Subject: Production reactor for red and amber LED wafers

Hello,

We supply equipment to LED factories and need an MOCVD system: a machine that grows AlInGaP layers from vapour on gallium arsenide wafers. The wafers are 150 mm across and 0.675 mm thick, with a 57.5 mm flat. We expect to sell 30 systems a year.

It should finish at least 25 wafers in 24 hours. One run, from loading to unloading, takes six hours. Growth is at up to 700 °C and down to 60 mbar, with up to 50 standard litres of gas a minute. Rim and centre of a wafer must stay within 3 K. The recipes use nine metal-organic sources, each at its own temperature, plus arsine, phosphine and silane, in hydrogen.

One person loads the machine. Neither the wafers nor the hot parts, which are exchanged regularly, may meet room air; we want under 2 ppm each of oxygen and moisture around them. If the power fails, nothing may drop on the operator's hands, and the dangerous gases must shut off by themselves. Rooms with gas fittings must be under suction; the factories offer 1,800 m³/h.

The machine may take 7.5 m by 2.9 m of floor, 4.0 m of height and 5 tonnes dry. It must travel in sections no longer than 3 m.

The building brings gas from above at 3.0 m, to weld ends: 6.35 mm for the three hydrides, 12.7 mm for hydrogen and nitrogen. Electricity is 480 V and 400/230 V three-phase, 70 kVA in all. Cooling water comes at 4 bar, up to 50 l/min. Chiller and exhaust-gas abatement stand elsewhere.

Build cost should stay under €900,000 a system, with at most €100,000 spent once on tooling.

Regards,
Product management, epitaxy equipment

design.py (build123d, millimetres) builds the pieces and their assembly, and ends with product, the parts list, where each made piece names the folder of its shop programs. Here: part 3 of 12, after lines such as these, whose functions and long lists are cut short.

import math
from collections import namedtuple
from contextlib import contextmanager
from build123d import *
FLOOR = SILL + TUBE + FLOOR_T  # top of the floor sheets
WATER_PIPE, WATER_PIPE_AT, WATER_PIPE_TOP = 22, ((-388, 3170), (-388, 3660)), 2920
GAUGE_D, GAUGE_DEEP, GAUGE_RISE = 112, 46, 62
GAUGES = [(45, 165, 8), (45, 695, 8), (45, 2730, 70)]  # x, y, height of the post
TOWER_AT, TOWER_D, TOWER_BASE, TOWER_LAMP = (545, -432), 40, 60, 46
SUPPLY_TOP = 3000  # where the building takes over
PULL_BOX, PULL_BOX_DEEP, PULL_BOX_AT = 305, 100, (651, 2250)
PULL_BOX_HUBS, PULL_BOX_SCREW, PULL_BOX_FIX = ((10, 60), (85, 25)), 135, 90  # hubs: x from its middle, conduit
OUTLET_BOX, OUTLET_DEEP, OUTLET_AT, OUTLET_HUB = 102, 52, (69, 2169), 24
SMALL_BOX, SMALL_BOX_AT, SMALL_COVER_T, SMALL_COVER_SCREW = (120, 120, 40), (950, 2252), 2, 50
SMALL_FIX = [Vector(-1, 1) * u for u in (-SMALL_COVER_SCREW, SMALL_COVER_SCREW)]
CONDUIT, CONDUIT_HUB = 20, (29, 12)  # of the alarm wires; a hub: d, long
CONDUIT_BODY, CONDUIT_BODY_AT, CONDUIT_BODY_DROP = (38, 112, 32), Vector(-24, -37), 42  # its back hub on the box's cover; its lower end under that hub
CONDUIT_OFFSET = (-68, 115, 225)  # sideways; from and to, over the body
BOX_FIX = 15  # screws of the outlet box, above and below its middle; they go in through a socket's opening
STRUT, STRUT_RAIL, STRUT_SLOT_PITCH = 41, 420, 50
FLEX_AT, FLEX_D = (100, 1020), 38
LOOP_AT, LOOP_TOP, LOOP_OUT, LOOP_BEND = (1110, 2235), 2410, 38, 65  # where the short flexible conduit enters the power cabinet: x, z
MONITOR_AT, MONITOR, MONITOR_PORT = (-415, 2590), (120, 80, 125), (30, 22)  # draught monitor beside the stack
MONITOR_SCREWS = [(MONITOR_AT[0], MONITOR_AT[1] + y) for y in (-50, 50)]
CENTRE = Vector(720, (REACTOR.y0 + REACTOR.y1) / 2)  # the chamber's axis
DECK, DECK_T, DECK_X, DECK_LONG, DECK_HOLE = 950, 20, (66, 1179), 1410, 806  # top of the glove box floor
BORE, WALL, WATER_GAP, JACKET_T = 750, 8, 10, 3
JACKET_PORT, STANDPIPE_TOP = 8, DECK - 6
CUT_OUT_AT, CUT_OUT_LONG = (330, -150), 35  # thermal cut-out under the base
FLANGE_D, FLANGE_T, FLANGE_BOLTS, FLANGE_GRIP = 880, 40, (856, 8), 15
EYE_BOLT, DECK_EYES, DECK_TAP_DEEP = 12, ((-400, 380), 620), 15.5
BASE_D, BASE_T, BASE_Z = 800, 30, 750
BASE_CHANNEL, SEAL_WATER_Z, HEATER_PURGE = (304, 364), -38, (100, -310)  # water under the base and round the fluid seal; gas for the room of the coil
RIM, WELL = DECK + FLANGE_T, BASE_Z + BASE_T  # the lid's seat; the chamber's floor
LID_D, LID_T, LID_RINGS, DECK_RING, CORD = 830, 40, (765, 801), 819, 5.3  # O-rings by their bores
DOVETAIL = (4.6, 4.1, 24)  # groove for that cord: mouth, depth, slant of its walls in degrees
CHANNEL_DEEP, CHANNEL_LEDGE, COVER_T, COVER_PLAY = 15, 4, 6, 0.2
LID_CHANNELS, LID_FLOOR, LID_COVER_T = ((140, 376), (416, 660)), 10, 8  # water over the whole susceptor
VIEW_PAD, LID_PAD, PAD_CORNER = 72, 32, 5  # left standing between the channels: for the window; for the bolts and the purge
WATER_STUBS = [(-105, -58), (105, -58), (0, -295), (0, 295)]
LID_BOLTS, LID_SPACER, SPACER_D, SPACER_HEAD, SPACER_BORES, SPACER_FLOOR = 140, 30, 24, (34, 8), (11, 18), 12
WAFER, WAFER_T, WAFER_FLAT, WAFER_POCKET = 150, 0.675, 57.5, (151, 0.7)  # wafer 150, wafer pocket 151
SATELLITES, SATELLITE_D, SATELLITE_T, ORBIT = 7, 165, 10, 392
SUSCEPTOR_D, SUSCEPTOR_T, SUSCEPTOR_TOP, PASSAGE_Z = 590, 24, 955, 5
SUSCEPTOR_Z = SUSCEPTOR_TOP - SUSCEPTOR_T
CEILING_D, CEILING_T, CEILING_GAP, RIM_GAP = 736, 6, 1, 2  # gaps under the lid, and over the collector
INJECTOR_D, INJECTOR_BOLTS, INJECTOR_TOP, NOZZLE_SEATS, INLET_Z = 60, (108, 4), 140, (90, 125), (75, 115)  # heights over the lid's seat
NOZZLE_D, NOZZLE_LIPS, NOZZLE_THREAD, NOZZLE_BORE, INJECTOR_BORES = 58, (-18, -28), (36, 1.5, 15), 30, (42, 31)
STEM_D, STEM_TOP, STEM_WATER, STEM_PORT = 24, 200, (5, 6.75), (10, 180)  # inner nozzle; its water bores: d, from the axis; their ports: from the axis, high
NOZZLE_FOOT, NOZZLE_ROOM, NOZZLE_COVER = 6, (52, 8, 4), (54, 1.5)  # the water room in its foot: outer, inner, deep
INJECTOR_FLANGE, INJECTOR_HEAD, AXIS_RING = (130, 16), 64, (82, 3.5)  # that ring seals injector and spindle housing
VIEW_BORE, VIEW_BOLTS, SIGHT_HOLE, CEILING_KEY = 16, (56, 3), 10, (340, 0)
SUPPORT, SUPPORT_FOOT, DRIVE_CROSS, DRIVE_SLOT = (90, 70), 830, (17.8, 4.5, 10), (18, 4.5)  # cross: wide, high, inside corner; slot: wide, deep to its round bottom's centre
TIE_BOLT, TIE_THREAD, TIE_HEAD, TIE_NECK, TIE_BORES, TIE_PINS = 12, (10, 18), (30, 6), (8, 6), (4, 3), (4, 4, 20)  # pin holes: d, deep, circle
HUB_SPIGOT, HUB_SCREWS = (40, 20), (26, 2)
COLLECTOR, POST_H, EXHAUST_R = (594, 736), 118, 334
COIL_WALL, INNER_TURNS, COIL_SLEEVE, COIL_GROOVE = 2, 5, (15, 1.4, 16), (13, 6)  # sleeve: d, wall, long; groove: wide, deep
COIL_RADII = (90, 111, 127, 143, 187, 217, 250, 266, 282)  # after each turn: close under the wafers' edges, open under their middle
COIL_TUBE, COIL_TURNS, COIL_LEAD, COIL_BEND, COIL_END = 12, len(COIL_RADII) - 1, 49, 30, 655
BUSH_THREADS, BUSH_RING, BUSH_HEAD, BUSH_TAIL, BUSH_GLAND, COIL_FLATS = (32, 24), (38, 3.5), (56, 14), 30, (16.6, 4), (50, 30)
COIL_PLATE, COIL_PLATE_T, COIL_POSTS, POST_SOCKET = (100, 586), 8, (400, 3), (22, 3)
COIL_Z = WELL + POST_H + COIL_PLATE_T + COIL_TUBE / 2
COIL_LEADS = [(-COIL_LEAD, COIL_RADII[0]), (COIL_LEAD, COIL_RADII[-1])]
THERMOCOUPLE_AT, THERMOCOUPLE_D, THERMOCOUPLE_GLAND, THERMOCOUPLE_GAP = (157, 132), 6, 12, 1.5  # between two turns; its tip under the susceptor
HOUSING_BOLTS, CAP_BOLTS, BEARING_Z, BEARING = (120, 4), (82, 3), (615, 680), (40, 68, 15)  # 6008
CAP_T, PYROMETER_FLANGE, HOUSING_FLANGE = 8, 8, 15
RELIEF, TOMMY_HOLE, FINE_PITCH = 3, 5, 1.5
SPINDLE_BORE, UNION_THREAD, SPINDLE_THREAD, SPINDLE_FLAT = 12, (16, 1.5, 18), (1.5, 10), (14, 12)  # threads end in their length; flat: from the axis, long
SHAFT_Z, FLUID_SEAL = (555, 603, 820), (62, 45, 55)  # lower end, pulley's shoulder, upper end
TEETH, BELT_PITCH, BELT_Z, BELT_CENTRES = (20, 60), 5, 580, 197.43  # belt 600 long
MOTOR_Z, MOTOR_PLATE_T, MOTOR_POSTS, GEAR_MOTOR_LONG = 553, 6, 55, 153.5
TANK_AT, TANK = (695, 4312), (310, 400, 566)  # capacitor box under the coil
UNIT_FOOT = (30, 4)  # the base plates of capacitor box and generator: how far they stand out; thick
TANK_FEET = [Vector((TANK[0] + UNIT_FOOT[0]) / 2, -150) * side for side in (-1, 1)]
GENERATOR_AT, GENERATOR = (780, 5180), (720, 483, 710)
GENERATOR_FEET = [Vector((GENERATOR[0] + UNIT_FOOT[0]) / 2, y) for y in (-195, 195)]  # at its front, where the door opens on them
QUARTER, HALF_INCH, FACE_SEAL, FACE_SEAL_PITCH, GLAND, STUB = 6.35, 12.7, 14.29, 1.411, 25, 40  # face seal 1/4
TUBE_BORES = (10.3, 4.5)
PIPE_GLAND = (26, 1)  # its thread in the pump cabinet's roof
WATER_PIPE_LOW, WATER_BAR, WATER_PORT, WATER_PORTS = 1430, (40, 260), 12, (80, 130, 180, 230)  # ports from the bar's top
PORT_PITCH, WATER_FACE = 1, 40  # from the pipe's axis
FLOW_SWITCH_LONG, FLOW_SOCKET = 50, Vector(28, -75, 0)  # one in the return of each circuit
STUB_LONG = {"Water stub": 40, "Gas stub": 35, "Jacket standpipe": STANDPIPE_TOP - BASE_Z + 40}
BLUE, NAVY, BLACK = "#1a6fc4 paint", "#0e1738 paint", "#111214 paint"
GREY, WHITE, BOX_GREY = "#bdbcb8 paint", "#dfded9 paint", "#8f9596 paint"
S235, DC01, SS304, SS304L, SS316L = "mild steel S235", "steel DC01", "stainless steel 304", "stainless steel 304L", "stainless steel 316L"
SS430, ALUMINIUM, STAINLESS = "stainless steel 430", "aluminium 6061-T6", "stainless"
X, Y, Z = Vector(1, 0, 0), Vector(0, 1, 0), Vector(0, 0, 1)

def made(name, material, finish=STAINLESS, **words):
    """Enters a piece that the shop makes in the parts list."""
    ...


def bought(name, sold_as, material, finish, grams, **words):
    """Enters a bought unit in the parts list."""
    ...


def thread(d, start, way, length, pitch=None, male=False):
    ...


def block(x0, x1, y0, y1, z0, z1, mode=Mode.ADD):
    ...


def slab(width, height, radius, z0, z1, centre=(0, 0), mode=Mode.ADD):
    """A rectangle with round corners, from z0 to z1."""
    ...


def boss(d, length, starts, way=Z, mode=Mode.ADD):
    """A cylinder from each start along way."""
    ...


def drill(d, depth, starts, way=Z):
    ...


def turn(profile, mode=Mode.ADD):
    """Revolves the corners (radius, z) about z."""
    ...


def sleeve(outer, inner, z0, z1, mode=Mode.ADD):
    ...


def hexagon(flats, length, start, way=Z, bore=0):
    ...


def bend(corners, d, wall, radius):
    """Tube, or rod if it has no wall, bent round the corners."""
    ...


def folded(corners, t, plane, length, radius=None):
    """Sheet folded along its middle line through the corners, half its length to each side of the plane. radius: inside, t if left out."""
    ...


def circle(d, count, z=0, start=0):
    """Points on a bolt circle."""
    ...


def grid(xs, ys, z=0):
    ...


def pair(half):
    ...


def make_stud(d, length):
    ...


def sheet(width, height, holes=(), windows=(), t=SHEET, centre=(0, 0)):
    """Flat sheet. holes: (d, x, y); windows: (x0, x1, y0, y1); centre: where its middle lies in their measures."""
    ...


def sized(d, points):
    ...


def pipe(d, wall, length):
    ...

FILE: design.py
@bought("Pipe gland", "bored-through compression fitting for tube 22, stud M26 x 1 with sealing ring", SS316L, STAINLESS, 120,
        threads=[thread(PIPE_GLAND[0], (0, 0, 0), -Z, 6, PIPE_GLAND[1], male=True)])
def make_pipe_gland():  # its nut swages a ferrule onto the water pipe
    with BuildPart() as gland:
        boss(PIPE_GLAND[0], 20, [-Z * 6])
        hexagon(32, 8, Vector())
        hexagon(32, 18, Z * 14)
        drill(WATER_PIPE, 38, [-Z * 6])
    return gland.part


@made("Water manifold", SS304, threads=[thread(WATER_PORT, (WATER_FACE, 0, -drop), -X, WATER_BAR[0] / 2 - 6, PORT_PITCH) for drop in WATER_PORTS])
def make_water_manifold():  # hangs on the water pipe; the hoses' nipples screw into its ports
    side, length = WATER_BAR
    with BuildPart() as bar:
        block(-side / 2, WATER_FACE, *pair(side / 2), -length, 0)
        drill(WATER_PIPE - 3, length - 15, [(0, 0, 0)], -Z)
        for d, deep in ((WATER_PORT, side / 2 - 6), (WATER_PORT - PORT_PITCH, WATER_FACE)):
            drill(d, deep, [(WATER_FACE, 0, -drop) for drop in WATER_PORTS], -X)
    return bar.part


@bought("Flow switch", "in-line calorimetric water flow and temperature switch, swivel stud and port M12 x 1 with sealing rings, 24 V", SS316L, STAINLESS, 230,
        threads=[thread(WATER_PORT, (0, 0, 0), -X, 9, PORT_PITCH, male=True), thread(WATER_PORT, X * FLOW_SWITCH_LONG, -X, 12, PORT_PITCH)])
def make_flow_switch():  # all the water that comes back from one circuit passes it, so a blocked or a burst hose trips it
    with BuildPart() as switch:
        boss(WATER_PORT, 9, [(0, 0, 0)], -X)
        hexagon(19, 8, Vector(), X)
        block(8, FLOW_SWITCH_LONG, *pair(12), *pair(15))
        boss(28, -FLOW_SOCKET.Y - 10, [X * FLOW_SOCKET.X], -Y)
        boss(12, 10, [FLOW_SOCKET], Y)
        drill(WATER_PORT - 3, FLOW_SWITCH_LONG + 9, [-X * 9], X)
        drill(WATER_PORT, 12, [X * FLOW_SWITCH_LONG], -X)
    return switch.part


@bought("Draught monitor", "exhaust draught monitor with alarm contact, 24 V 3 W", "aluminium", "#55595e paint", 900)
def make_draught_monitor():
    with BuildPart() as case:
        slab(*MONITOR[:2], 8, 0, MONITOR[2])
        fillet(case.edges().group_by(Axis.Z)[-1], 5)
        slab(30, MONITOR[1] + 40, 4, 0, 3)
        boss(*MONITOR_PORT, [(0, 0, MONITOR[2])])
        drill(5.5, 3, [Vector(point) - Vector(MONITOR_AT) for point in MONITOR_SCREWS])
    return case.part


DRAUGHT_GAUGE = "differential pressure gauge 112, 0 to 250 Pa, stem M10 x 1"


@bought("Gauge case", DRAUGHT_GAUGE, "aluminium", "#4a4c50 paint", 510, inside="white plastic", threads=[thread(10, (0, -GAUGE_RISE, 0), -Y, 7, 1, male=True)])
def make_gauge_case():  # its dial looks to -z
    r, half = GAUGE_D / 2, GAUGE_DEEP / 2
    with BuildPart() as case:
        turn([(0, 4 - half), (r - 5, 4 - half), (r - 5, -half), (r - 1, -half), (r, 2 - half), (r, 12 - half), (r - 3, 12 - half), (r - 3, half - 3), (r - 6, half), (0, half)])
        boss(16, 14, [(0, -GAUGE_RISE, 0)], Y)
        boss(10, 7, [(0, -GAUGE_RISE, 0)], -Y)
        with BuildSketch(Plane.XY.offset(4 - half)):
            with Locations((0, -25)), PolarLocations(55, 11, 55, 70, endpoint=True):
                Rectangle(8, 1)
        extrude(amount=0.3, mode=Mode.SUBTRACT)
    return case.part


@made("Gauge boss", S235, NAVY)
def make_gauge_boss():
    return pipe(20, 5, GAUGES[0][2])


@made("Gauge post", S235, NAVY)
def make_gauge_post():
    with BuildPart() as stand:
        sleeve(20, 8, 0, GAUGES[2][2])
        drill(10, 12, [(0, 0, GAUGES[2][2])], -Z)
    return stand.part


TOWER = "light tower 40 mm, 4 segments, LED 24 V, stem M22"


@bought("Tower base", TOWER, "PC", "#1c2a78 plastic", 130, threads=[thread(22, (0, 0, 0), -Z, 12, 1.5, male=True)])
def make_tower_base():  # with the blue lamp
    with BuildPart() as base:
        turn([(0, -12), (11, -12), (11, 0), (TOWER_D / 2, 0), (TOWER_D / 2, TOWER_BASE + TOWER_LAMP), (0, TOWER_BASE + TOWER_LAMP)])
        fillet(base.edges().group_by(Axis.Z)[-1], 2)
    return base.part


@bought("Green lamp", TOWER, "PC", "#0f5a40 plastic", 40)
@bought("Amber lamp", TOWER, "PC", "#e0c818 plastic", 40)
@bought("Red lamp", TOWER, "PC", "#c02830 plastic", 40)
def make_tower_lamp():
    with BuildPart() as lamp:
        boss(TOWER_D, TOWER_LAMP, [(0, 0, 0)])
        fillet(lamp.edges().group_by(Axis.Z)[-1], 2)
    return lamp.part


# Wall boxes lie with their back on z = 0; y is up.
def hub_thread(x, y, z, d, length=10):
    return thread(d, (x, y, z), Y, length, 1.5)


@bought("Pull box", "screw-cover pull box 305 x 305 x 100 with two hubs", DC01, BOX_GREY, 3300,
        threads=[hub_thread(x, PULL_BOX / 2, PULL_BOX_DEEP / 2, d) for x, d in PULL_BOX_HUBS] + [thread(5, p, -Z, 3) for p in grid(pair(PULL_BOX_SCREW), pair(PULL_BOX_SCREW), PULL_BOX_DEEP)])
def make_pull_box():
    with BuildPart() as box:
        slab(PULL_BOX, PULL_BOX, 3, 0, PULL_BOX_DEEP)
        slab(PULL_BOX - 4, PULL_BOX - 4, 1, 2, PULL_BOX_DEEP - 3, mode=Mode.SUBTRACT)
        slab(PULL_BOX - 55, PULL_BOX - 55, 3, 2, PULL_BOX_DEEP, mode=Mode.SUBTRACT)
        for x, d in PULL_BOX_HUBS:
            boss(d + 8, 10, [(x, PULL_BOX / 2, PULL_BOX_DEEP / 2)], Y)
            drill(d, 10, [(x, PULL_BOX / 2, PULL_BOX_DEEP / 2)], Y)
            drill(d - 7, 2, [(x, PULL_BOX / 2, PULL_BOX_DEEP / 2)], -Y)
        drill(5, 3, grid(pair(PULL_BOX_SCREW), pair(PULL_BOX_SCREW), PULL_BOX_DEEP), -Z)
        drill(5.5, 2, grid(pair(PULL_BOX_FIX), [0]))
        drill(90, 2, [(0, 0, 0)])
    return box.part


@bought("Pull box cover", "cover for pull box 305 x 305", DC01, BOX_GREY, 1100)
def make_pull_box_cover():
    return sheet(PULL_BOX, PULL_BOX, sized(5.5, grid(pair(PULL_BOX_SCREW), pair(PULL_BOX_SCREW))), t=1.5)


OUTLETS = "surface outlet box 102 x 102 with two sockets CEE 7/3, 230 V 16 A, and built-in residual-current breaker 30 mA"
SOCKET_X, SOCKET_D, SOCKET_DEEP = pair(23), 42, 36


def socket_breaker(z0, z1, mode=Mode.ADD):
    """The residual-current breaker, which joins the two sockets."""
    block(*pair(14), -4, 36, z0, z1, mode)


@bought("Outlet box", OUTLETS, "zinc steel", BOX_GREY, 420, threads=[hub_thread(OUTLET_HUB, OUTLET_BOX / 2, 18, 25)])
def make_outlet_box():  # for service tools; the building feeds and fuses it through its conduit
    with BuildPart() as box:
        slab(OUTLET_BOX, OUTLET_BOX, 8, 0, OUTLET_DEEP)
        chamfer(box.edges().group_by(Axis.Z)[-1], 3)
        slab(OUTLET_BOX - 4, OUTLET_BOX - 4, 6, 2, OUTLET_DEEP - 4, mode=Mode.SUBTRACT)
        boss(31, 10, [(OUTLET_HUB, OUTLET_BOX / 2, 18)], Y)
        drill(25, 10, [(OUTLET_HUB, OUTLET_BOX / 2, 18)], Y)
        drill(20, 2, [(OUTLET_HUB, OUTLET_BOX / 2, 18)], -Y)
        drill(SOCKET_D, 4, grid(SOCKET_X, [0], OUTLET_DEEP), -Z)
        socket_breaker(OUTLET_DEEP - 4, OUTLET_DEEP, Mode.SUBTRACT)
        drill(5.5, 2, grid([OUTLET_HUB], pair(BOX_FIX)))
    return box.part


@bought("Outlet socket", OUTLETS, "PA6", "black plastic", 150)
def make_outlet_socket():  # two sockets and their breaker in one piece
    with BuildPart() as socket:
        boss(SOCKET_D, SOCKET_DEEP + 2, grid(SOCKET_X, [0], -SOCKET_DEEP))
        socket_breaker(-SOCKET_DEEP, 0)
        boss(8, 2, [(0, 28, 0)])  # test button
        drill(39, 17.5, grid(SOCKET_X, [0], 2), -Z)
        for x in SOCKET_X:
            drill(5, 19, grid([x - 9.5, x + 9.5], [0], -15.5), -Z)
            for side in pair(1):  # earth clips
                block(x - 2.5, x + 2.5, side * 17.5, side * 20, -15.5, -2)
    return socket.part


SMALL_HUB, SMALL_FACE = Vector(0, SMALL_BOX[1] / 2, SMALL_BOX[2] / 2), SMALL_BOX[2] + SMALL_COVER_T


def slotted_heads(points):
    boss(7, 2.5, points)
    for x, y, z in points:
        block(x - 4, x + 4, y - 0.5, y + 0.5, z + 1.2, z + 2.5, Mode.SUBTRACT)


@bought("Small box", "conduit junction box 120 x 120 x 40 with nipple cover and two fixing wells", "aluminium", BOX_GREY, 480,
        threads=[hub_thread(*SMALL_HUB, CONDUIT), thread(CONDUIT, CONDUIT_BODY_AT + Z * SMALL_FACE, Z, 10, 1.5, male=True)])
def make_small_box():
    wide, high, deep = SMALL_BOX
    with BuildPart() as box:
        slab(wide, high, 8, 0, deep)
        slab(wide - 6, high - 6, 5, 2, deep, mode=Mode.SUBTRACT)
        slab(wide - 2, high - 2, 7, deep, SMALL_FACE)
        slotted_heads(grid(pair(SMALL_COVER_SCREW), [0], SMALL_FACE))
        boss(16, deep, SMALL_FIX)
        drill(11, SMALL_FACE, raised(SMALL_FIX, 2))
        drill(5.5, 2, SMALL_FIX)
        boss(CONDUIT_HUB[0], 10, [SMALL_HUB], Y)
        drill(CONDUIT, 10, [SMALL_HUB], Y)
        drill(CONDUIT - 5, 3, [SMALL_HUB], -Y)
        drill(CONDUIT, 2, [(0, 0, 0)])
        boss(CONDUIT, 10, [CONDUIT_BODY_AT + Z * SMALL_FACE])
        drill(CONDUIT - 5, SMALL_COVER_T + 10, [CONDUIT_BODY_AT + Z * deep])
    return box.part


BODY_MIDDLE, BODY_FACE = (0, CONDUIT_BODY[1] / 2 - CONDUIT_BODY_DROP), CONDUIT_HUB[1] + CONDUIT_BODY[2]
BODY_HUB = Vector(0, CONDUIT_BODY[1] - CONDUIT_BODY_DROP + CONDUIT_HUB[1], BODY_FACE - CONDUIT_BODY[2] / 2)  # the conduit's seat
BODY_SCREWS = [Vector(BODY_MIDDLE) + Y * y for y in pair(CONDUIT_BODY[1] / 2 - 9)]


@bought("Conduit body", "die-cast conduit body type LB, hubs M20, with cover, gasket and captive screws", "aluminium", "aluminium", 185,
        threads=[hub_thread(*BODY_HUB, CONDUIT), thread(CONDUIT, (0, 0, 0), Z, CONDUIT_HUB[1], 1.5)])
def make_conduit_body():
    (wide, length, _), (hub, back), cover = CONDUIT_BODY, CONDUIT_HUB, BODY_FACE + SMALL_COVER_T
    with BuildPart() as body:
        slab(wide, length, 16, back, BODY_FACE, BODY_MIDDLE)
        chamfer(body.edges().group_by(Axis.Z)[0], 4)
        boss(hub, back, [(0, 0, 0)])
        boss(hub, 36, [BODY_HUB + Y * 10], -Y)
        slab(wide - 6, length - 28, 6, back + 3, BODY_FACE, BODY_MIDDLE, Mode.SUBTRACT)
        drill(CONDUIT, back + 3, [(0, 0, 0)])
        drill(CONDUIT, 10, [BODY_HUB], Y)
        drill(CONDUIT - 5, 30, [BODY_HUB], -Y)
        slab(wide + 2, length + 2, 17, BODY_FACE, cover, BODY_MIDDLE)
        slab(wide - 14, length - 32, 8, cover, cover + 2, BODY_MIDDLE)
        chamfer(body.edges().group_by(Axis.Z)[-1], 1.5)
        slotted_heads(raised(BODY_SCREWS, cover))
    return body.part


def conduit_thread(d):
    return [thread(d, (0, 0, 0), Z, 12, 1.5, male=True)]


@bought("Mains conduit", "threaded steel conduit 60", "zinc steel", "zinc steel", 3000, threads=conduit_thread(60))
def make_mains_conduit():
    return pipe(60, 3.6, SUPPLY_TOP - PULL_BOX_AT[1] - PULL_BOX / 2)


@bought("Outlet conduit", "threaded steel conduit 25, 0.8 m", "zinc steel", "zinc steel", 720, threads=conduit_thread(25))
def make_outlet_conduit():
    return pipe(25, 1.6, SUPPLY_TOP - OUTLET_AT[1] - OUTLET_BOX / 2)


@made("Alarm conduit", S235, "zinc steel", threads=conduit_thread(CONDUIT))
def make_alarm_conduit():
    (aside, start, end), foot = CONDUIT_OFFSET, SMALL_BOX_AT[1] + CONDUIT_BODY_AT.Y + BODY_HUB.Y
    with BuildPart() as tube:
        bend([(0, 0, 0), (0, 0, start), (aside, 0, end), (aside, 0, SUPPLY_TOP - foot)], CONDUIT, 2, 80)
    return tube.part


LOOP_START = Vector(SMALL_BOX_AT) + SMALL_HUB - Vector(LOOP_AT)


@bought("Loop conduit", "flexible metal conduit 20 with a straight and an angle connector, 0.45 m", "zinc steel", "zinc steel", 300, threads=[thread(CONDUIT, LOOP_START, Y, 10, 1.5, male=True)])
def make_loop_conduit():  # from the small box, over and down into the cabinet's side at the origin
    top, knee = LOOP_TOP - LOOP_AT[1], Vector(0, 40, LOOP_OUT)
    with BuildPart() as tube:
        bend([LOOP_START, (LOOP_START.X, top, LOOP_START.Z), (0, top, LOOP_OUT), knee], CONDUIT, 2, LOOP_BEND)
        bend([knee, (0, 0, LOOP_OUT), (0, 0, 0)], CONDUIT + 6, 5, 22)
        for start, way, length in ((LOOP_START + Y * 10, Y, 16), (knee - Y * 6, Y, 18), (Vector(), Z, 7)):
            hexagon(30, length, start, way, CONDUIT - 2)
    return tube.part


@bought("Flexible conduit", "flexible metal conduit 38 with reducing connector M22, 0.8 m", "zinc steel", "zinc steel", 800, threads=[thread(22, (0, 0, 0), -Z, 12, 1.5, male=True)])
def make_flexible_conduit():
    with BuildPart() as tube:
        bend([(0, 0, 0), (0, 0, 45), (0, -75, 125), (0, -75, 210), (0, -35, 330), (0, -35, 760)], FLEX_D, 5, 80)
        sleeve(FLEX_D - 4, 17, 0, 4)
        sleeve(22, 17, -12, 0)
    return tube.part


def strut(length):
    """Slotted channel along y, its back on z = 0."""
    half, top = STRUT / 2 - 1.25, STRUT - 1.25
    with BuildPart() as channel:
        folded([(-11, top), (-half, top), (-half, 1.25), (half, 1.25), (half, top), (11, top)], 2.5, Plane.XZ, length)
        with BuildSketch():
            with GridLocations(0, STRUT_SLOT_PITCH, 1, int(length // STRUT_SLOT_PITCH)):
                SlotOverall(28, 13, rotation=90)
        extrude(amount=2.5, mode=Mode.SUBTRACT)
    return channel.part


@bought("Strut rail", "slotted strut channel 41 x 41, 0.42 m", S235, "#a39a78 paint", 1050)
def make_strut_rail():
    return strut(STRUT_RAIL)


# ---------------------------------------------------------------- pieces: chamber and lid, all
def make_o_ring(bore, cord):
    with BuildPart() as ring:
        Torus((bore + cord) / 2, cord / 2)
    return ring.part


def groove_size(bore, cord):
    """Outer and inner wall and depth of a face groove that squeezes its O-ring by a quarter."""
    inner = bore - 0.3 * cord
    return inner + 2.6 * cord, inner, 0.75 * cord


def ring_groove(bore, cord, face_z, into):
    """into: 1 or -1 along z."""
    outer, inner, deep = groove_size(bore, cord)
    sleeve(outer, inner, face_z, face_z + into * deep, Mode.SUBTRACT)


def dovetail_groove(bore, face_z):
    """Under a door or lid. Its mouth is narrower than the cord, so the ring stays in."""
    (mouth, deep, slant), r = DOVETAIL, (bore + CORD) / 2
    foot = mouth / 2 + deep * math.tan(math.radians(slant))
    turn([(r - mouth / 2, face_z), (r - foot, face_z - deep), (r + foot, face_z - deep), (r + mouth / 2, face_z)], Mode.SUBTRACT)


def spanner_flats(size, z0, z1):
    for side in pair(1):
        block(-size, size, side * size / 2, side * size, z0, z1, Mode.SUBTRACT)


def pillar(d, high, stud, tapped):
    """With a stud M8 under z = 0, a tapped hole in its top, and a cross hole for a tommy bar."""
    with BuildPart() as bar:
        turn([(0, -stud), (3.2, -stud), (4, 0.8 - stud), (4, -2), (3.1, -2), (3.1, 0), (d / 2, 0), (d / 2, high), (0, high)])
        drill(8, tapped, [(0, 0, high)], -Z)
        drill(TOMMY_HOLE, d, [(-d / 2, 0, 6)], X)
    return bar.part


def raised(points, z):
    return [Vector(point) + Z * z for point in points]


JACKET_D = BORE + 2 * (WALL + WATER_GAP + JACKET_T)
JACKET_PORTS = circle(BORE + 2 * WALL + WATER_GAP, 2, start=45)
EXHAUST_PORTS = circle(2 * EXHAUST_R, 2)
BASE_PORTS, SEAL_PORTS = circle(sum(BASE_CHANNEL) / 2, 2), grid([0], pair(48), SEAL_WATER_Z)
POSTS = circle(2 * EXHAUST_R, 2, start=90) + circle(*COIL_POSTS, start=30)
POCKETS = circle(ORBIT, SATELLITES)
VIEW_AT = POCKETS[0]
LID_PADS = [(VIEW_AT, VIEW_PAD)] + [(point, LID_PAD) for point in (-VIEW_AT, *grid(pair(LID_BOLTS), pair(LID_BOLTS)))]

@made("Chamber flange", SS304L)
def make_chamber_flange():
    between = sum(LID_RINGS) / 2 + CORD
    with BuildPart() as flange:
        sleeve(FLANGE_D, BORE, 0, FLANGE_T)
        for bore in LID_RINGS:
            dovetail_groove(bore, FLANGE_T)
        ring_groove(DECK_RING, CORD, 0, 1)
        sleeve(between + 4, between - 4, FLANGE_T - 2, FLANGE_T, Mode.SUBTRACT)  # pumped, between the two rings
        drill(3, FLANGE_T / 2, [(0, -between / 2, FLANGE_T)], -Z)
        drill(4.5, (FLANGE_D - between) / 2 + 2, [(0, -FLANGE_D / 2, FLANGE_T / 2)], Y)
        drill(QUARTER, 5, [(0, -FLANGE_D / 2, FLANGE_T / 2)], Y)
        drill(9, FLANGE_T, circle(*FLANGE_BOLTS, start=22.5))
        drill(15, FLANGE_T, circle(*FLANGE_BOLTS, FLANGE_GRIP, 22.5))
        drill(EYE_BOLT, 26, circle(FLANGE_BOLTS[0], 4, FLANGE_T, 45), -Z)
    return flange.part


@made("Chamber wall", SS304L)
def make_chamber_wall():
    return pipe(BORE + 2 * WALL, WALL, DECK - WELL)


@made("Water jacket", SS304L)
def make_water_jacket():
    return pipe(JACKET_D, JACKET_T, DECK - WELL)


@made("Chamber base", SS304L, threads=[*[thread(BUSH_THREADS[0], lead, Z, BASE_T, FINE_PITCH) for lead in COIL_LEADS], thread(THERMOCOUPLE_GLAND, THERMOCOUPLE_AT, Z, BASE_T, FINE_PITCH),
                                       *[thread(8, (BELT_CENTRES, y, 0), Z, 16) for y in pair(MOTOR_POSTS)]])
def make_chamber_base():
    outer, inner, deep = groove_size(*BUSH_RING)
    with BuildPart() as base:
        sleeve(BASE_D, 50, 0, BASE_T)
        sleeve(*BASE_CHANNEL[::-1], 0, CHANNEL_DEEP, Mode.SUBTRACT)
        sleeve(BASE_CHANNEL[1] + 2 * CHANNEL_LEDGE, BASE_CHANNEL[0] - 2 * CHANNEL_LEDGE, 0, COVER_T, Mode.SUBTRACT)
        drill(TUBE_BORES[1], BASE_T, [HEATER_PURGE])
        drill(QUARTER, 5, [HEATER_PURGE])
        drill(8, 16, [*circle(*HOUSING_BOLTS, start=45), *grid([BELT_CENTRES], pair(MOTOR_POSTS)), CUT_OUT_AT])
        drill(outer, deep, COIL_LEADS)
        boss(inner, deep, COIL_LEADS)
        drill(BUSH_THREADS[0], BASE_T, COIL_LEADS)
        drill(THERMOCOUPLE_GLAND, BASE_T, [THERMOCOUPLE_AT])
        drill(JACKET_PORT, BASE_T, JACKET_PORTS)
        drill(36, BASE_T, EXHAUST_PORTS)
        drill(44, 10, raised(EXHAUST_PORTS, BASE_T), -Z)
        drill(20, 10, raised(POSTS, BASE_T), -Z)
    return base.part


@made("Water stub", SS316L)
def make_water_stub():  # weld end 12.7
    return pipe(HALF_INCH, 1.2, STUB_LONG["Water stub"])


@made("Jacket standpipe", SS316L)
def make_jacket_standpipe():  # the water leaves from the top of the jacket, so that no air stays under the flange
    return pipe(JACKET_PORT - 0.06, 0.5, STUB_LONG["Jacket standpipe"])  # tube 5/16 inch


@bought("Thermal cut out", "bimetal thermal cut-out 70 C with hand reset, stud M8, plug M12, 24 V", SS304, STAINLESS, 40, threads=[thread(8, (0, 0, 0), -Z, 9, male=True)])
def make_thermal_cut_out():
    with BuildPart() as switch:
        with BuildSketch():
            RegularPolygon(9.5, 6, major_radius=False)
        extrude(amount=8)
        turn([(0, -9), (4, -9), (4, 0), (9, 0), (9, 25), (6, 25), (6, CUT_OUT_LONG), (0, CUT_OUT_LONG)])
    return switch.part


THERMOCOUPLE_SOCKET = Vector(28, 0, -55)


@bought("Thermocouple", "twin thermocouple type S in an alumina sheath 6, vacuum gland M12 x 1.5 with bonded seal, swivel head with transmitter 0 to 1200 C and limit contact 900 C, 24 V",
        SS316L, STAINLESS, 220, threads=[thread(THERMOCOUPLE_GLAND, (0, 0, 0), Z, 12, FINE_PITCH, male=True)])
def make_thermocouple():  # z = 0 under the base; one element reads from cold and checks the pyrometer, the other cuts the heater
    with BuildPart() as probe:
        boss(THERMOCOUPLE_D, SUSCEPTOR_Z - THERMOCOUPLE_GAP - BASE_Z, [(0, 0, 0)])
        boss(THERMOCOUPLE_GLAND, 12, [(0, 0, 0)])
        boss(19, 1.5, [(0, 0, 0)], -Z)  # bonded seal M12
        hexagon(22, 12, -Z * 1.5, -Z)
        turn([(0, -75), (16, -75), (16, -35), (6, -35), (6, -13.5), (0, -13.5)])
        boss(12, THERMOCOUPLE_SOCKET.X, [THERMOCOUPLE_SOCKET], -X)
    return probe.part


@made("Gas stub", SS316L)
def make_gas_stub():  # weld end 6.35
    return pipe(QUARTER, 0.9, STUB_LONG["Gas stub"])


def lid_channel(channel, z0, z1, ledge=0, play=0, mode=Mode.ADD):
    """A ring of the lid that passes round its pads, wider by the ledge and smaller all round by the play."""
    inner, outer = channel[0] / 2 - ledge + play, channel[1] / 2 + ledge - play
    with BuildSketch(Plane.XY.offset(z0)) as outline:
        Circle(outer)
        Circle(inner, mode=Mode.SUBTRACT)
        for point, d in LID_PADS:
            with Locations(point):
                Circle(d / 2 + play, mode=Mode.SUBTRACT)
        fillet([corner for corner in outline.vertices() if abs(corner.Y) > PAD_CORNER], PAD_CORNER)
    extrude(outline.sketch, z1 - z0, dir=Z, mode=mode)


@made("Lid", SS304L)
def make_lid():
    gland, land, deep = groove_size(*BUSH_RING)  # under the pyrometer's window
    with BuildPart() as lid:
        sleeve(LID_D, INJECTOR_D + 0.2, 0, LID_T)
        sleeve(90, INJECTOR_D + 0.2, CEILING_PLAY - CEILING_GAP, 0)  # the seat of the ceiling's collar
        for channel in LID_CHANNELS:
            lid_channel(channel, LID_FLOOR, LID_T, mode=Mode.SUBTRACT)
            lid_channel(channel, LID_T - LID_COVER_T, LID_T, CHANNEL_LEDGE, mode=Mode.SUBTRACT)
        ring_groove(*AXIS_RING, LID_T, -1)
        drill(10, 24, grid(pair(LID_BOLTS), pair(LID_BOLTS), LID_T), -Z)
        drill(6, 14, circle(*INJECTOR_BOLTS, LID_T, 45), -Z)
        drill(gland, deep, [VIEW_AT + Z * LID_T], -Z)
        boss(land, deep, [VIEW_AT + Z * LID_T], -Z)
        drill(VIEW_BORE, LID_T, [VIEW_AT])
        drill(5, 19, [CEILING_KEY])
        drill(5, 12, [VIEW_AT + point for point in circle(*VIEW_BOLTS, LID_T)], -Z)
        drill(4.5, LID_T, [-VIEW_AT])  # purge for the gap over the ceiling
        drill(QUARTER, 5, [Z * LID_T - VIEW_AT], -Z)
    return lid.part


@made("Base channel cover", SS304L)
def make_base_channel_cover():  # the hoses' nipples screw into its ports
    (inner, outer), lap = BASE_CHANNEL, CHANNEL_LEDGE - COVER_PLAY
    with BuildPart() as cover:
        sleeve(outer + 2 * lap, inner - 2 * lap, 0, COVER_T)
        drill(WATER_PORT, COVER_T, BASE_PORTS)
    return cover.part


def channel_cover(channel, d, ports):
    with BuildPart() as cover:
        lid_channel(channel, 0, LID_COVER_T, CHANNEL_LEDGE, COVER_PLAY)
        drill(d, LID_COVER_T, ports)
    return cover.part


@made("Inner channel cover", SS304L)
def make_inner_channel_cover():
    return channel_cover(LID_CHANNELS[0], 9, WATER_STUBS[:2])


@made("Outer channel cover", SS304L)
def make_outer_channel_cover():
    return channel_cover(LID_CHANNELS[1], 9, WATER_STUBS[2:])


@bought("Pyrometer", "pyrometer head 400 to 1100 C on a sealed quartz window flange, 24 V 3 W", SS304, "black anodised", 700)
def make_pyrometer():
    with BuildPart() as head:
        turn([(8, 0), (35, 0), (35, PYROMETER_FLANGE), (20, PYROMETER_FLANGE), (20, 40), (22, 40), (22, 130), (0, 130), (0, 4), (8, 4)])
        drill(5.5, PYROMETER_FLANGE, circle(*VIEW_BOLTS))
    return head.part


CEILING_LOW = -CEILING_GAP - CEILING_T  # under the lid's seat
COLLAR_T, COLLAR_NECK, COLLAR_PINS, CEILING_PLAY = 5, 68, (5, 3, 74, 4), 0.3  # pin holes: d, deep, circle, count
COLLAR_H = COLLAR_T + CEILING_T + CEILING_PLAY
INLETS, INLET_ELBOW = [(X * 29 + Z * INLET_Z[0], X), (-X * 29 + Z * INLET_Z[1], -X), (Z * STEM_TOP, Z)], (25, 110)
STEM_PORTS = [(way * STEM_PORT[0] + Z * STEM_PORT[1], way) for way in (Y, -Y)]


@made("Injector body", SS316L, threads=[thread(INJECTOR_D, (0, 0, CEILING_LOW - COLLAR_T), Z, COLLAR_H, 1, male=True),
                                        thread(NOZZLE_THREAD[0], Z * NOZZLE_SEATS[0], Z, NOZZLE_THREAD[2], NOZZLE_THREAD[1])])
def make_injector_body():  # three levels: group V outside, group III in the middle, group V inside
    low, (flange, thick) = CEILING_LOW - COLLAR_T, INJECTOR_FLANGE
    with BuildPart() as body:
        boss(INJECTOR_D, LID_T - low, [(0, 0, low)])
        boss(flange, thick, [(0, 0, LID_T)])
        boss(INJECTOR_HEAD, INJECTOR_TOP - LID_T, [(0, 0, LID_T)])
        for bore, seat in zip(INJECTOR_BORES, NOZZLE_SEATS):
            drill(bore, seat - low, [(0, 0, low)])
        drill(NOZZLE_THREAD[0], NOZZLE_THREAD[2], [Z * NOZZLE_SEATS[0]])
        drill(STEM_D + 0.1, INJECTOR_TOP, [(0, 0, 0)])
        for point, way in INLETS[:2]:
            drill(TUBE_BORES[1], INJECTOR_HEAD / 2, [Z * point.Z], way)
            drill(QUARTER, 3, [point], way)
        drill(6.6, thick, circle(*INJECTOR_BOLTS, LID_T, 45))
    return body.part


@made("Middle nozzle", SS316L, threads=[thread(NOZZLE_THREAD[0], Z * NOZZLE_SEATS[0], Z, NOZZLE_THREAD[2] - 3.3 * NOZZLE_THREAD[1], NOZZLE_THREAD[1], male=True)])
def make_middle_nozzle():  # tube with a disc that turns the gas outward; its nose seats in the injector
    (d, pitch, length), inner, lip = NOZZLE_THREAD, NOZZLE_BORE / 2, NOZZLE_LIPS[0]
    top, nose = NOZZLE_SEATS[0] + length, d / 2 - 0.8 * pitch
    return turned([(inner, lip), (NOZZLE_D / 2, lip), (NOZZLE_D / 2, lip + 2), (d / 2 + 2, lip + 2), (d / 2, lip + 4),
                   (d / 2, top - 3.3 * pitch), (nose, top - 2.5 * pitch), (nose, top), (inner, top)])


def inner_nozzle_blank():
    lip, r = NOZZLE_LIPS[1], STEM_D / 2
    return turned([(0, lip), (NOZZLE_D / 2, lip), (NOZZLE_D / 2, lip + NOZZLE_FOOT), (r + 2, lip + NOZZLE_FOOT), (r, lip + NOZZLE_FOOT + 2), (r, STEM_TOP), (0, STEM_TOP)])


@made("Inner nozzle", SS316L)
def make_inner_nozzle():  # water runs down its stem, through its foot and up again; the cold foot shades the two upper outlets from the susceptor
    lip, (outer, inner, deep), (bore, off), blank = NOZZLE_LIPS[1], NOZZLE_ROOM, STEM_WATER, inner_nozzle_blank()
    with BuildPart() as nozzle:
        add(blank)
        sleeve(outer, inner, lip, lip + deep, Mode.SUBTRACT)
        sleeve(NOZZLE_COVER[0], inner, lip, lip + NOZZLE_COVER[1], Mode.SUBTRACT)
        drill(TUBE_BORES[1], STEM_TOP - lip, [Z * lip])
        drill(bore, STEM_PORT[1] - lip, grid([0], pair(off), lip + deep))
        for point, way in STEM_PORTS:
            drill(HALF_INCH, 3, [point], way)
            drill(6, STEM_PORT[0] - off, [point], -way)
    return nozzle.part


@made("Nozzle cover", SS316L)
def make_nozzle_cover():
    with BuildPart() as cover:
        sleeve(NOZZLE_COVER[0] - 0.2, NOZZLE_ROOM[1] + 0.2, 0, NOZZLE_COVER[1])
    return cover.part


@made("Ceiling", "quartz glass", "clear")
def make_ceiling():  # the purge over it blows out through the pyrometer's sight hole; a screw head in the lid keeps that in line
    with BuildPart() as plate:
        sleeve(CEILING_D, COLLAR_NECK + 1, 0, CEILING_T)
        drill(SIGHT_HOLE, CEILING_T, [VIEW_AT, CEILING_KEY])
    return plate.part


@made("Ceiling collar", "molybdenum", "bare steel", threads=[thread(INJECTOR_D, (0, 0, 0), Z, COLLAR_H, 1)])
def make_ceiling_collar():  # a pin spanner draws its neck against the lid; the quartz lies loose on its rim
    d, deep, *ring = COLLAR_PINS
    with BuildPart() as collar:
        turn([(INJECTOR_D / 2, 0), (42, 0), (50, COLLAR_T - 2), (50, COLLAR_T), (COLLAR_NECK / 2, COLLAR_T), (COLLAR_NECK / 2, COLLAR_H), (INJECTOR_D / 2, COLLAR_H)])
        drill(d, deep, circle(*ring, start=45))
    return collar.part


# ---------------------------------------------------------------- pieces: hot zone, all
SIC = "#4b4d52 plastic"  # graphite under its silicon carbide coat
POCKET_FLOOR, PIN, PLUG = SUSCEPTOR_T - SATELLITE_T, (4, 10), (5, 10)
PIN_SOCKET = (4.4, 6)  # in the satellite; the coat leaves 0.2 of play
FOIL_WELL, FOIL_ARC, FOIL_GROOVE, FOIL_DEEP, FOIL_FEED = 26, ((10, 0), (42, 22), (30, 64)), 3, 0.6, (2, ORBIT - 18)
PASSAGE, PLUG_HOLE = (4, (SUSCEPTOR_D - TIE_BOLT) / 2 + 1), PLUG[1] + 3
CROSS_QUARTERS = grid(*[pair((DRIVE_CROSS[0] + SUPPORT[0]) / 2)] * 2)


def drive_cross(z0, z1):
    """Leaves four arms of a boss. They centre and drive the support tube, and slide in its slots as they grow with the heat."""
    for x, y, _ in CROSS_QUARTERS:
        slab(SUPPORT[0], SUPPORT[0], DRIVE_CROSS[2], z0, z1, (x, y), Mode.SUBTRACT)


def susceptor_blank():
    """It lies on the support tube with its full thickness; the tie bolt's head is sunk flush in its middle."""
    bore, well, seat, hub, low = TIE_BOLT / 2, TIE_HEAD[0] / 2 + 0.25, SUSCEPTOR_T - TIE_HEAD[1], SUPPORT[0] / 2, -DRIVE_CROSS[1]
    return turned([(bore, low), (hub, low), (hub, 0), (SUSCEPTOR_D / 2, 0), (SUSCEPTOR_D / 2, SUSCEPTOR_T), (well, SUSCEPTOR_T), (well, seat), (bore, seat)])


@made("Susceptor", "graphite", SIC, threads=[thread(PLUG[0], point, -Vector(point.X, point.Y).normalized(), PLUG_HOLE) for point in circle(SUSCEPTOR_D, SATELLITES, PASSAGE_Z)])
def make_susceptor():
    with BuildPart() as disc:
        add(susceptor_blank())
        drill(SATELLITE_D + 1, SATELLITE_T, raised(POCKETS, POCKET_FLOOR))
        with BuildSketch(Plane.XY.offset(POCKET_FLOOR)):  # gas foil: a feed well and three spiral grooves in each pocket
            with PolarLocations(ORBIT / 2, SATELLITES):
                Circle(FOIL_WELL / 2)
                with PolarLocations(0, 3):
                    SlotArc(Edge.make_three_point_arc(*FOIL_ARC), FOIL_GROOVE)
        extrude(amount=-FOIL_DEEP, mode=Mode.SUBTRACT)
        drill(PIN[0], 5, raised(POCKETS, POCKET_FLOOR), -Z)
        for way in circle(2, SATELLITES):  # passages from the rim to the middle, and up into the pockets
            drill(*PASSAGE, [way * (SUSCEPTOR_D / 2) + Z * PASSAGE_Z], -way)
            drill(PLUG[0], PLUG_HOLE, [way * (SUSCEPTOR_D / 2) + Z * PASSAGE_Z], -way)
        drill(FOIL_FEED[0], POCKET_FLOOR - PASSAGE_Z, circle(FOIL_FEED[1], SATELLITES, PASSAGE_Z))
        drive_cross(-DRIVE_CROSS[1], 0)
    return disc.part


@made("Passage plug", "graphite", SIC, threads=[thread(PLUG[0], (0, 0, 0), Z, PLUG[1], male=True)])
def make_passage_plug():
    with BuildPart() as plug:
        boss(*PLUG, [(0, 0, 0)])
        block(-0.5, 0.5, -3, 3, PLUG[1] - 1.5, PLUG[1], Mode.SUBTRACT)
    return plug.part


@made("Satellite", "graphite", SIC)
def make_satellite():
    with BuildPart() as disc:
        boss(SATELLITE_D, SATELLITE_T, [(0, 0, 0)])
        drill(*WAFER_POCKET, [(0, 0, SATELLITE_T)], -Z)
        drill(*PIN_SOCKET, [(0, 0, 0)])
    return disc.part


@made("Satellite pin", "molybdenum", "bare steel")
def make_satellite_pin():
    return make_stud(PIN[0] - 0.04, PIN[1])


TIE_TIP = SHAFT_Z[2] + 1 - SUSCEPTOR_Z


@made("Tie bolt", "molybdenum", "bare steel", threads=[thread(TIE_THREAD[0], Z * TIE_TIP, Z, TIE_THREAD[1], male=True)])
def make_tie_bolt():
    """z = 0 under the susceptor, which it holds down on the hub; the drive gas rises in it to the passages round its neck.
    It is drawn up to 2 N m with a pin spanner, and eases as it warms, so it never crushes the quartz."""
    (d, threaded), (head, high), (neck, wide) = TIE_THREAD, TIE_HEAD, TIE_NECK
    shoulder = TIE_TIP + threaded + RELIEF
    with BuildPart() as bolt:
        boss(d, threaded, [Z * TIE_TIP])
        boss(neck, RELIEF, [Z * shoulder], -Z)
        boss(TIE_BOLT - 0.06, SUSCEPTOR_T - shoulder, [Z * shoulder])
        boss(head, high, [Z * SUSCEPTOR_T], -Z)
        sleeve(TIE_BOLT, neck, PASSAGE_Z - wide / 2, PASSAGE_Z + wide / 2, Mode.SUBTRACT)
        drill(TIE_BORES[0], PASSAGE_Z + wide / 2 - TIE_TIP, [Z * TIE_TIP])
        drill(TIE_BORES[1], neck, [(-neck / 2, 0, PASSAGE_Z)], X)
        drill(*TIE_PINS[:2], circle(TIE_PINS[2], 2, SUSCEPTOR_T), -Z)
    return bolt.part


@bought("Wafer", "gallium arsenide wafer 150", "gallium arsenide", "#6f86b8 plastic", 63, prop=True)
def make_wafer():
    flat = math.sqrt(WAFER ** 2 - WAFER_FLAT ** 2) / 2
    with BuildPart() as wafer:
        boss(WAFER, WAFER_T, [(0, 0, 0)])
        block(flat, WAFER, -WAFER, WAFER, 0, WAFER_T, Mode.SUBTRACT)
    return wafer.part


@made("Support tube", "quartz glass", "clear")
def make_support_tube():  # two slots across each end take the arms of hub and susceptor
    high = SUSCEPTOR_Z - SUPPORT_FOOT
    with BuildPart() as tube:
        sleeve(*SUPPORT, 0, high)
        with BuildSketch(Plane.XZ, Plane.YZ):
            with Locations((0, 0), (0, high)):
                SlotCenterToCenter(2 * DRIVE_SLOT[1], DRIVE_SLOT[0], rotation=90)
        extrude(amount=SUPPORT[0], both=True, mode=Mode.SUBTRACT)
    return tube.part


TROUGH_H = SUSCEPTOR_TOP - 6 - WELL - POST_H


@made("Collector trough", "graphite", SIC)
def make_collector_trough():
    inner, outer = COLLECTOR
    with BuildPart() as trough:
        sleeve(outer, inner, 0, TROUGH_H)
        sleeve(outer - 14, inner + 14, 8, TROUGH_H, Mode.SUBTRACT)
        drill(40, 8, EXHAUST_PORTS)
    return trough.part


@made("Collector cover", "graphite", SIC)
def make_collector_cover():  # its rim closes the growth room up to the ceiling
    inner, outer = (d / 2 for d in COLLECTOR)
    lip = RIM + CEILING_LOW - RIM_GAP - (SUSCEPTOR_TOP - 6)
    with BuildPart() as cover:
        turn([(inner, 0), (inner + 7.5, 0), (inner + 7.5, -3), (outer - 7.5, -3), (outer - 7.5, 0), (outer, 0), (outer, lip), (outer - 7, lip), (outer - 7, 6), (inner, 6)])
        drill(8, 9, circle(2 * EXHAUST_R, 36, -3, 5))
    return cover.part


@made("Collector leg", "graphite", SIC)
def make_collector_leg():
    with BuildPart() as leg:
        turn([(16, -10), (21.8, -10), (21.8, POST_H), (19.8, POST_H), (19.8, POST_H + 8), (16, POST_H + 8)])
    return leg.part


@made("Ceramic post", "ceramic Al2O3", "white plastic")
def make_ceramic_post():
    return make_stud(19.6, POST_H + 10)


COIL_JOINT = Y * COIL_RADII[INNER_TURNS]


def half_turns(first, last):
    """Two half circles to each turn, each by three points."""
    for k in range(2 * first, 2 * last):
        side, (r0, r1) = (-1) ** k, ((COIL_RADII[j // 2] + COIL_RADII[(j + 1) // 2]) / 2 for j in (k, k + 1))
        yield (0, side * r0), (side * (r0 + r1) / 2, side * (r0 - r1) / 2), (0, -side * r1)


@made("Coil plate", "ceramic Al2O3", "white plastic")
def make_coil_plate(stock=0):
    """z = 0 on its posts. A spiral groove keeps the turns apart, also where a shim of up to 3 raises one to trim the heat. stock: for grinding both faces."""
    under, over = -POST_SOCKET[1] - stock, COIL_PLATE_T + COIL_GROOVE[1] + stock
    with BuildPart() as plate:
        sleeve(COIL_PLATE[1], COIL_PLATE[0], under, over)
        with BuildSketch(Plane.XY.offset(COIL_PLATE_T)):
            with BuildLine():
                for points in half_turns(0, COIL_TURNS):
                    ThreePointArc(*points)
            trace(line_width=COIL_GROOVE[0])
            with Locations(*[(x / 4, y) for x, y in COIL_LEADS]):
                Rectangle(COIL_LEAD / 2, COIL_GROOVE[0])
        extrude(amount=over - COIL_PLATE_T, dir=Z, mode=Mode.SUBTRACT)
        slab(COIL_SLEEVE[2] + 8, COIL_SLEEVE[0] + 2, 2, COIL_PLATE_T - 2, over, tuple(COIL_JOINT)[:2], Mode.SUBTRACT)
        drill(POST_SOCKET[0], -under, circle(*COIL_POSTS, under, 30))
        drill(40, over - under, [(0.8 * x, y, under) for x, y in COIL_LEADS])
        drill(THERMOCOUPLE_D + 2, over - under, [(*THERMOCOUPLE_AT, under)])
    return plate.part


def coil(turns, lead):
    """Some turns of the spiral, and a lead down from one end. Water runs through it."""
    drop = COIL_END - COIL_Z
    with BuildPart() as tube:
        with BuildLine() as path:
            FilletPolyline((*lead, drop), (*lead, 0), (0, lead[1], 0), radius=COIL_BEND)
            for points in half_turns(*turns):
                ThreePointArc(*points)
        with BuildSketch(Plane((*lead, drop))):
            Circle(COIL_TUBE / 2)
            Circle(COIL_TUBE / 2 - COIL_WALL, mode=Mode.SUBTRACT)
        sweep(path=path.wire())
    return tube.part


@made("Induction coil", "copper", "copper")
def make_induction_coil():
    return coil((0, INNER_TURNS), COIL_LEADS[0])


@made("Outer coil", "copper", "copper")
def make_outer_coil():
    return coil((INNER_TURNS, COIL_TURNS), COIL_LEADS[1])


@made("Coil sleeve", "copper", "copper")
def make_coil_sleeve():  # laps both lengths of the coil by four walls
    return pipe(*COIL_SLEEVE)


@made("Coil bush", "PEEK", "#b9a587 plastic", threads=[thread(BUSH_THREADS[0], (0, 0, RELIEF), Z, BASE_T - RELIEF, FINE_PITCH, male=True),
                                                       thread(BUSH_THREADS[1], (0, 0, -BUSH_TAIL), Z, BUSH_TAIL - BUSH_HEAD[1] - RELIEF, FINE_PITCH, male=True)])
def make_coil_bush():
    (upper, lower), (head, high) = BUSH_THREADS, BUSH_HEAD
    with BuildPart() as bush:
        boss(28, BASE_T + 15, [(0, 0, 0)])
        boss(upper, BASE_T, [(0, 0, 0)])
        boss(head, high, [(0, 0, 0)], -Z)
        boss(lower, BUSH_TAIL, [(0, 0, 0)], -Z)
        for d, z in ((upper, 0), (lower, -high - RELIEF)):
            sleeve(d, d - 1.6 * FINE_PITCH, z, z + RELIEF, Mode.SUBTRACT)
        drill(COIL_TUBE + 0.2, 3 * BASE_T, [(0, 0, -BUSH_TAIL)])
        drill(*BUSH_GLAND, [(0, 0, -BUSH_TAIL)])
        spanner_flats(COIL_FLATS[0], -high, 0)
    return bush.part


@made("Coil nut", "PEEK", "#b9a587 plastic", threads=[thread(BUSH_THREADS[1], (0, 0, RELIEF), Z, 12 - RELIEF, FINE_PITCH)])
def make_coil_nut():
    with BuildPart() as nut:
        sleeve(34, COIL_TUBE + 0.2, -6, 12)
        drill(BUSH_THREADS[1], 12, [(0, 0, 0)])
        drill(BUSH_THREADS[1] + 0.4, RELIEF, [(0, 0, 0)])
        spanner_flats(COIL_FLATS[1], -6, 4)
    return nut.part


@bought("Capacitor box", "water-cooled tank circuit for induction heating, 40 kW, 30 to 100 kHz, compression terminals 12", "aluminium and copper", "aluminium", 55000)
def make_capacitor_box():
    terminals = raised([CENTRE + Vector(lead) - Vector(TANK_AT) for lead in COIL_LEADS], TANK[2])
    with BuildPart() as case:
        slab(*TANK[:2], 6, 0, TANK[2])
        slab(TANK[0] + 2 * UNIT_FOOT[0], TANK[1] - 20, 6, 0, UNIT_FOOT[1])
        drill(6.6, UNIT_FOOT[1], TANK_FEET)
        boss(50, 20, terminals)
        boss(26, 60, terminals)
        drill(COIL_TUBE, 40, raised(terminals, COIL_END - FLOOR - TANK[2]))
    return case.part


@bought("Generator", "induction generator 40 kW, 480 V three-phase, water cooled", "steel and copper", "light grey paint", 130000)
def make_generator():
    deep, wide, high = GENERATOR
    with BuildPart() as case:
        slab(deep, wide - 36, 4, 0, high)
        slab(deep + UNIT_FOOT[0], wide - 56, 6, 0, UNIT_FOOT[1], (UNIT_FOOT[0] / 2, 0))
        drill(6.6, UNIT_FOOT[1], GENERATOR_FEET)
        block(deep / 2 - 4, deep / 2, -wide / 2, wide / 2, 0, high)
        block(deep / 2 - 3, deep / 2, -100, 100, high - 200, high - 80, Mode.SUBTRACT)  # display
        boss(60, 20, [(deep / 2, -140, high - 300)], X)  # isolator
    return case.part


# ---------------------------------------------------------------- pieces: spindle and its drive, all
@made("Spindle housing", SS304L)
def make_spindle_housing():  # z = 0 under the chamber; the bearings' seat is 68 H7
    low, seat, bearing, seal = BEARING_Z[0] - BASE_Z, -FLUID_SEAL[2], BEARING[1] / 2, FLUID_SEAL[0] / 2
    with BuildPart() as housing:
        turn([(seal, -2), (seal + 0.7, 0), (70, 0), (70, -HOUSING_FLANGE), (48, -HOUSING_FLANGE), (48, low), (bearing + 0.7, low), (bearing, low + 2), (bearing, seat), (seal, seat)])
        ring_groove(*AXIS_RING, 0, -1)
        drill(9, HOUSING_FLANGE, circle(*HOUSING_BOLTS, start=45), -Z)
        drill(5, 14, circle(*CAP_BOLTS, low))
        drill(WATER_PORT, 96, SEAL_PORTS[:1], Y)  # for the nipples of the seal's water
    return housing.part


@made("Bearing cap", SS304)
def make_bearing_cap():
    with BuildPart() as cap:
        sleeve(96, 62, -CAP_T, 0)
        drill(5.5, CAP_T, circle(*CAP_BOLTS), -Z)
    return cap.part


@made("Outer spacer", SS304)
def make_outer_spacer():
    return pipe(BEARING[1] - 0.1, 3, BEARING_Z[1] - BEARING_Z[0] - BEARING[2])


@made("Inner spacer", SS304)
def make_inner_spacer():
    return pipe(BEARING[0] + 7.1, 3.5, BEARING_Z[1] - BEARING_Z[0] - BEARING[2])


@made("Spindle", "stainless steel 17-4PH")
def make_spindle(stock=0):  # hollow, for the gas that drives the satellites; magnetic, for the seal. stock: for grinding the seats, 40 k5
    (_, shoulder, top), (pitch, threaded), (flat, flat_long) = (z - SHAFT_Z[0] for z in SHAFT_Z), SPINDLE_THREAD, SPINDLE_FLAT
    seat, start, r = BEARING_Z[1] + BEARING[2] - SHAFT_Z[0], shoulder + threaded + RELIEF, BEARING[0] / 2
    journal, land, lead_in = r + stock, FLUID_SEAL[1] / 2 + stock, 0.4 + stock
    spigot, step = HUB_SPIGOT[0] / 2 - 0.015, top - HUB_SPIGOT[1] - 1
    with BuildPart() as shaft:
        turn([(0, 0), (14, 0), (14.99, 1), (14.99, shoulder), (r - 1, shoulder), (r, shoulder + 1), (r, start), (journal, start), (journal, seat),
              (land - lead_in, seat), (land, seat + 4 * lead_in), (land, top), (0, top)])
        sleeve(2 * land, 2 * r - 1.6 * pitch, start - RELIEF, start, Mode.SUBTRACT)
        sleeve(2 * land, 2 * r - 0.6, seat - RELIEF, seat, Mode.SUBTRACT)
        turn([(spigot, top), (spigot, step), (land - 1, step), (land, step - 3), (land, top)], Mode.SUBTRACT)  # the hub's seat, and a lead-in for the seal
        drill(SPINDLE_BORE, top, [(0, 0, 0)])
        drill(6, 13, circle(*HUB_SCREWS, top), -Z)
        drill(UNION_THREAD[0], UNION_THREAD[2], [(0, 0, 0)])
        block(flat, r, -r, r, shoulder - 1 - flat_long, shoulder - 1, Mode.SUBTRACT)  # for the set screw
    return shaft.part


HUB_SEAT = SHAFT_Z[2] - SUPPORT_FOOT


@made("Spindle hub", SS316L, threads=[thread(TIE_THREAD[0], Z * HUB_SEAT, Z, DRIVE_CROSS[1] - HUB_SEAT)])
def make_spindle_hub():  # z = 0 under the support tube; it comes off through the coil plate, and the feed-through then drops out whole
    (socket, deep), r, top = HUB_SPIGOT, SUPPORT[0] / 2, DRIVE_CROSS[1]
    with BuildPart() as hub:
        turn([(0, HUB_SEAT), (socket / 2, HUB_SEAT), (socket / 2, HUB_SEAT - deep), (30, HUB_SEAT - deep), (r + 3, -14), (r + 3, 0), (r, 0), (r, top), (0, top)])
        drive_cross(0, top)
        drill(TIE_THREAD[0], top - HUB_SEAT, [Z * HUB_SEAT])
        drill(6.6, top - HUB_SEAT, circle(*HUB_SCREWS, HUB_SEAT))
    return hub.part


@bought("Fluid seal", "water-cooled magnetic fluid seal cartridge 45 x 62 x 55 with O-rings", "stainless steel 420", STAINLESS, 600)
def make_fluid_seal():
    with BuildPart() as cartridge:
        sleeve(FLUID_SEAL[0], FLUID_SEAL[1] + 0.2, 0, FLUID_SEAL[2])
        drill(57, 2, [(0, 0, 0)])
        sleeve(FLUID_SEAL[0], FLUID_SEAL[0] - 7, *[FLUID_SEAL[2] + SEAL_WATER_Z + z for z in pair(7)], Mode.SUBTRACT)  # water way, between two of its rings
    return cartridge.part


@bought("Bearing inner ring", "BEARING 6008", "bearing steel 100Cr6", "ground steel", 70)
def make_bearing_inner_ring():
    return pipe(49, 4.5, BEARING[2])


@bought("Bearing outer ring", "BEARING 6008", "bearing steel 100Cr6", "ground steel", 120)
def make_bearing_outer_ring():
    return pipe(BEARING[1], 9.25, BEARING[2])
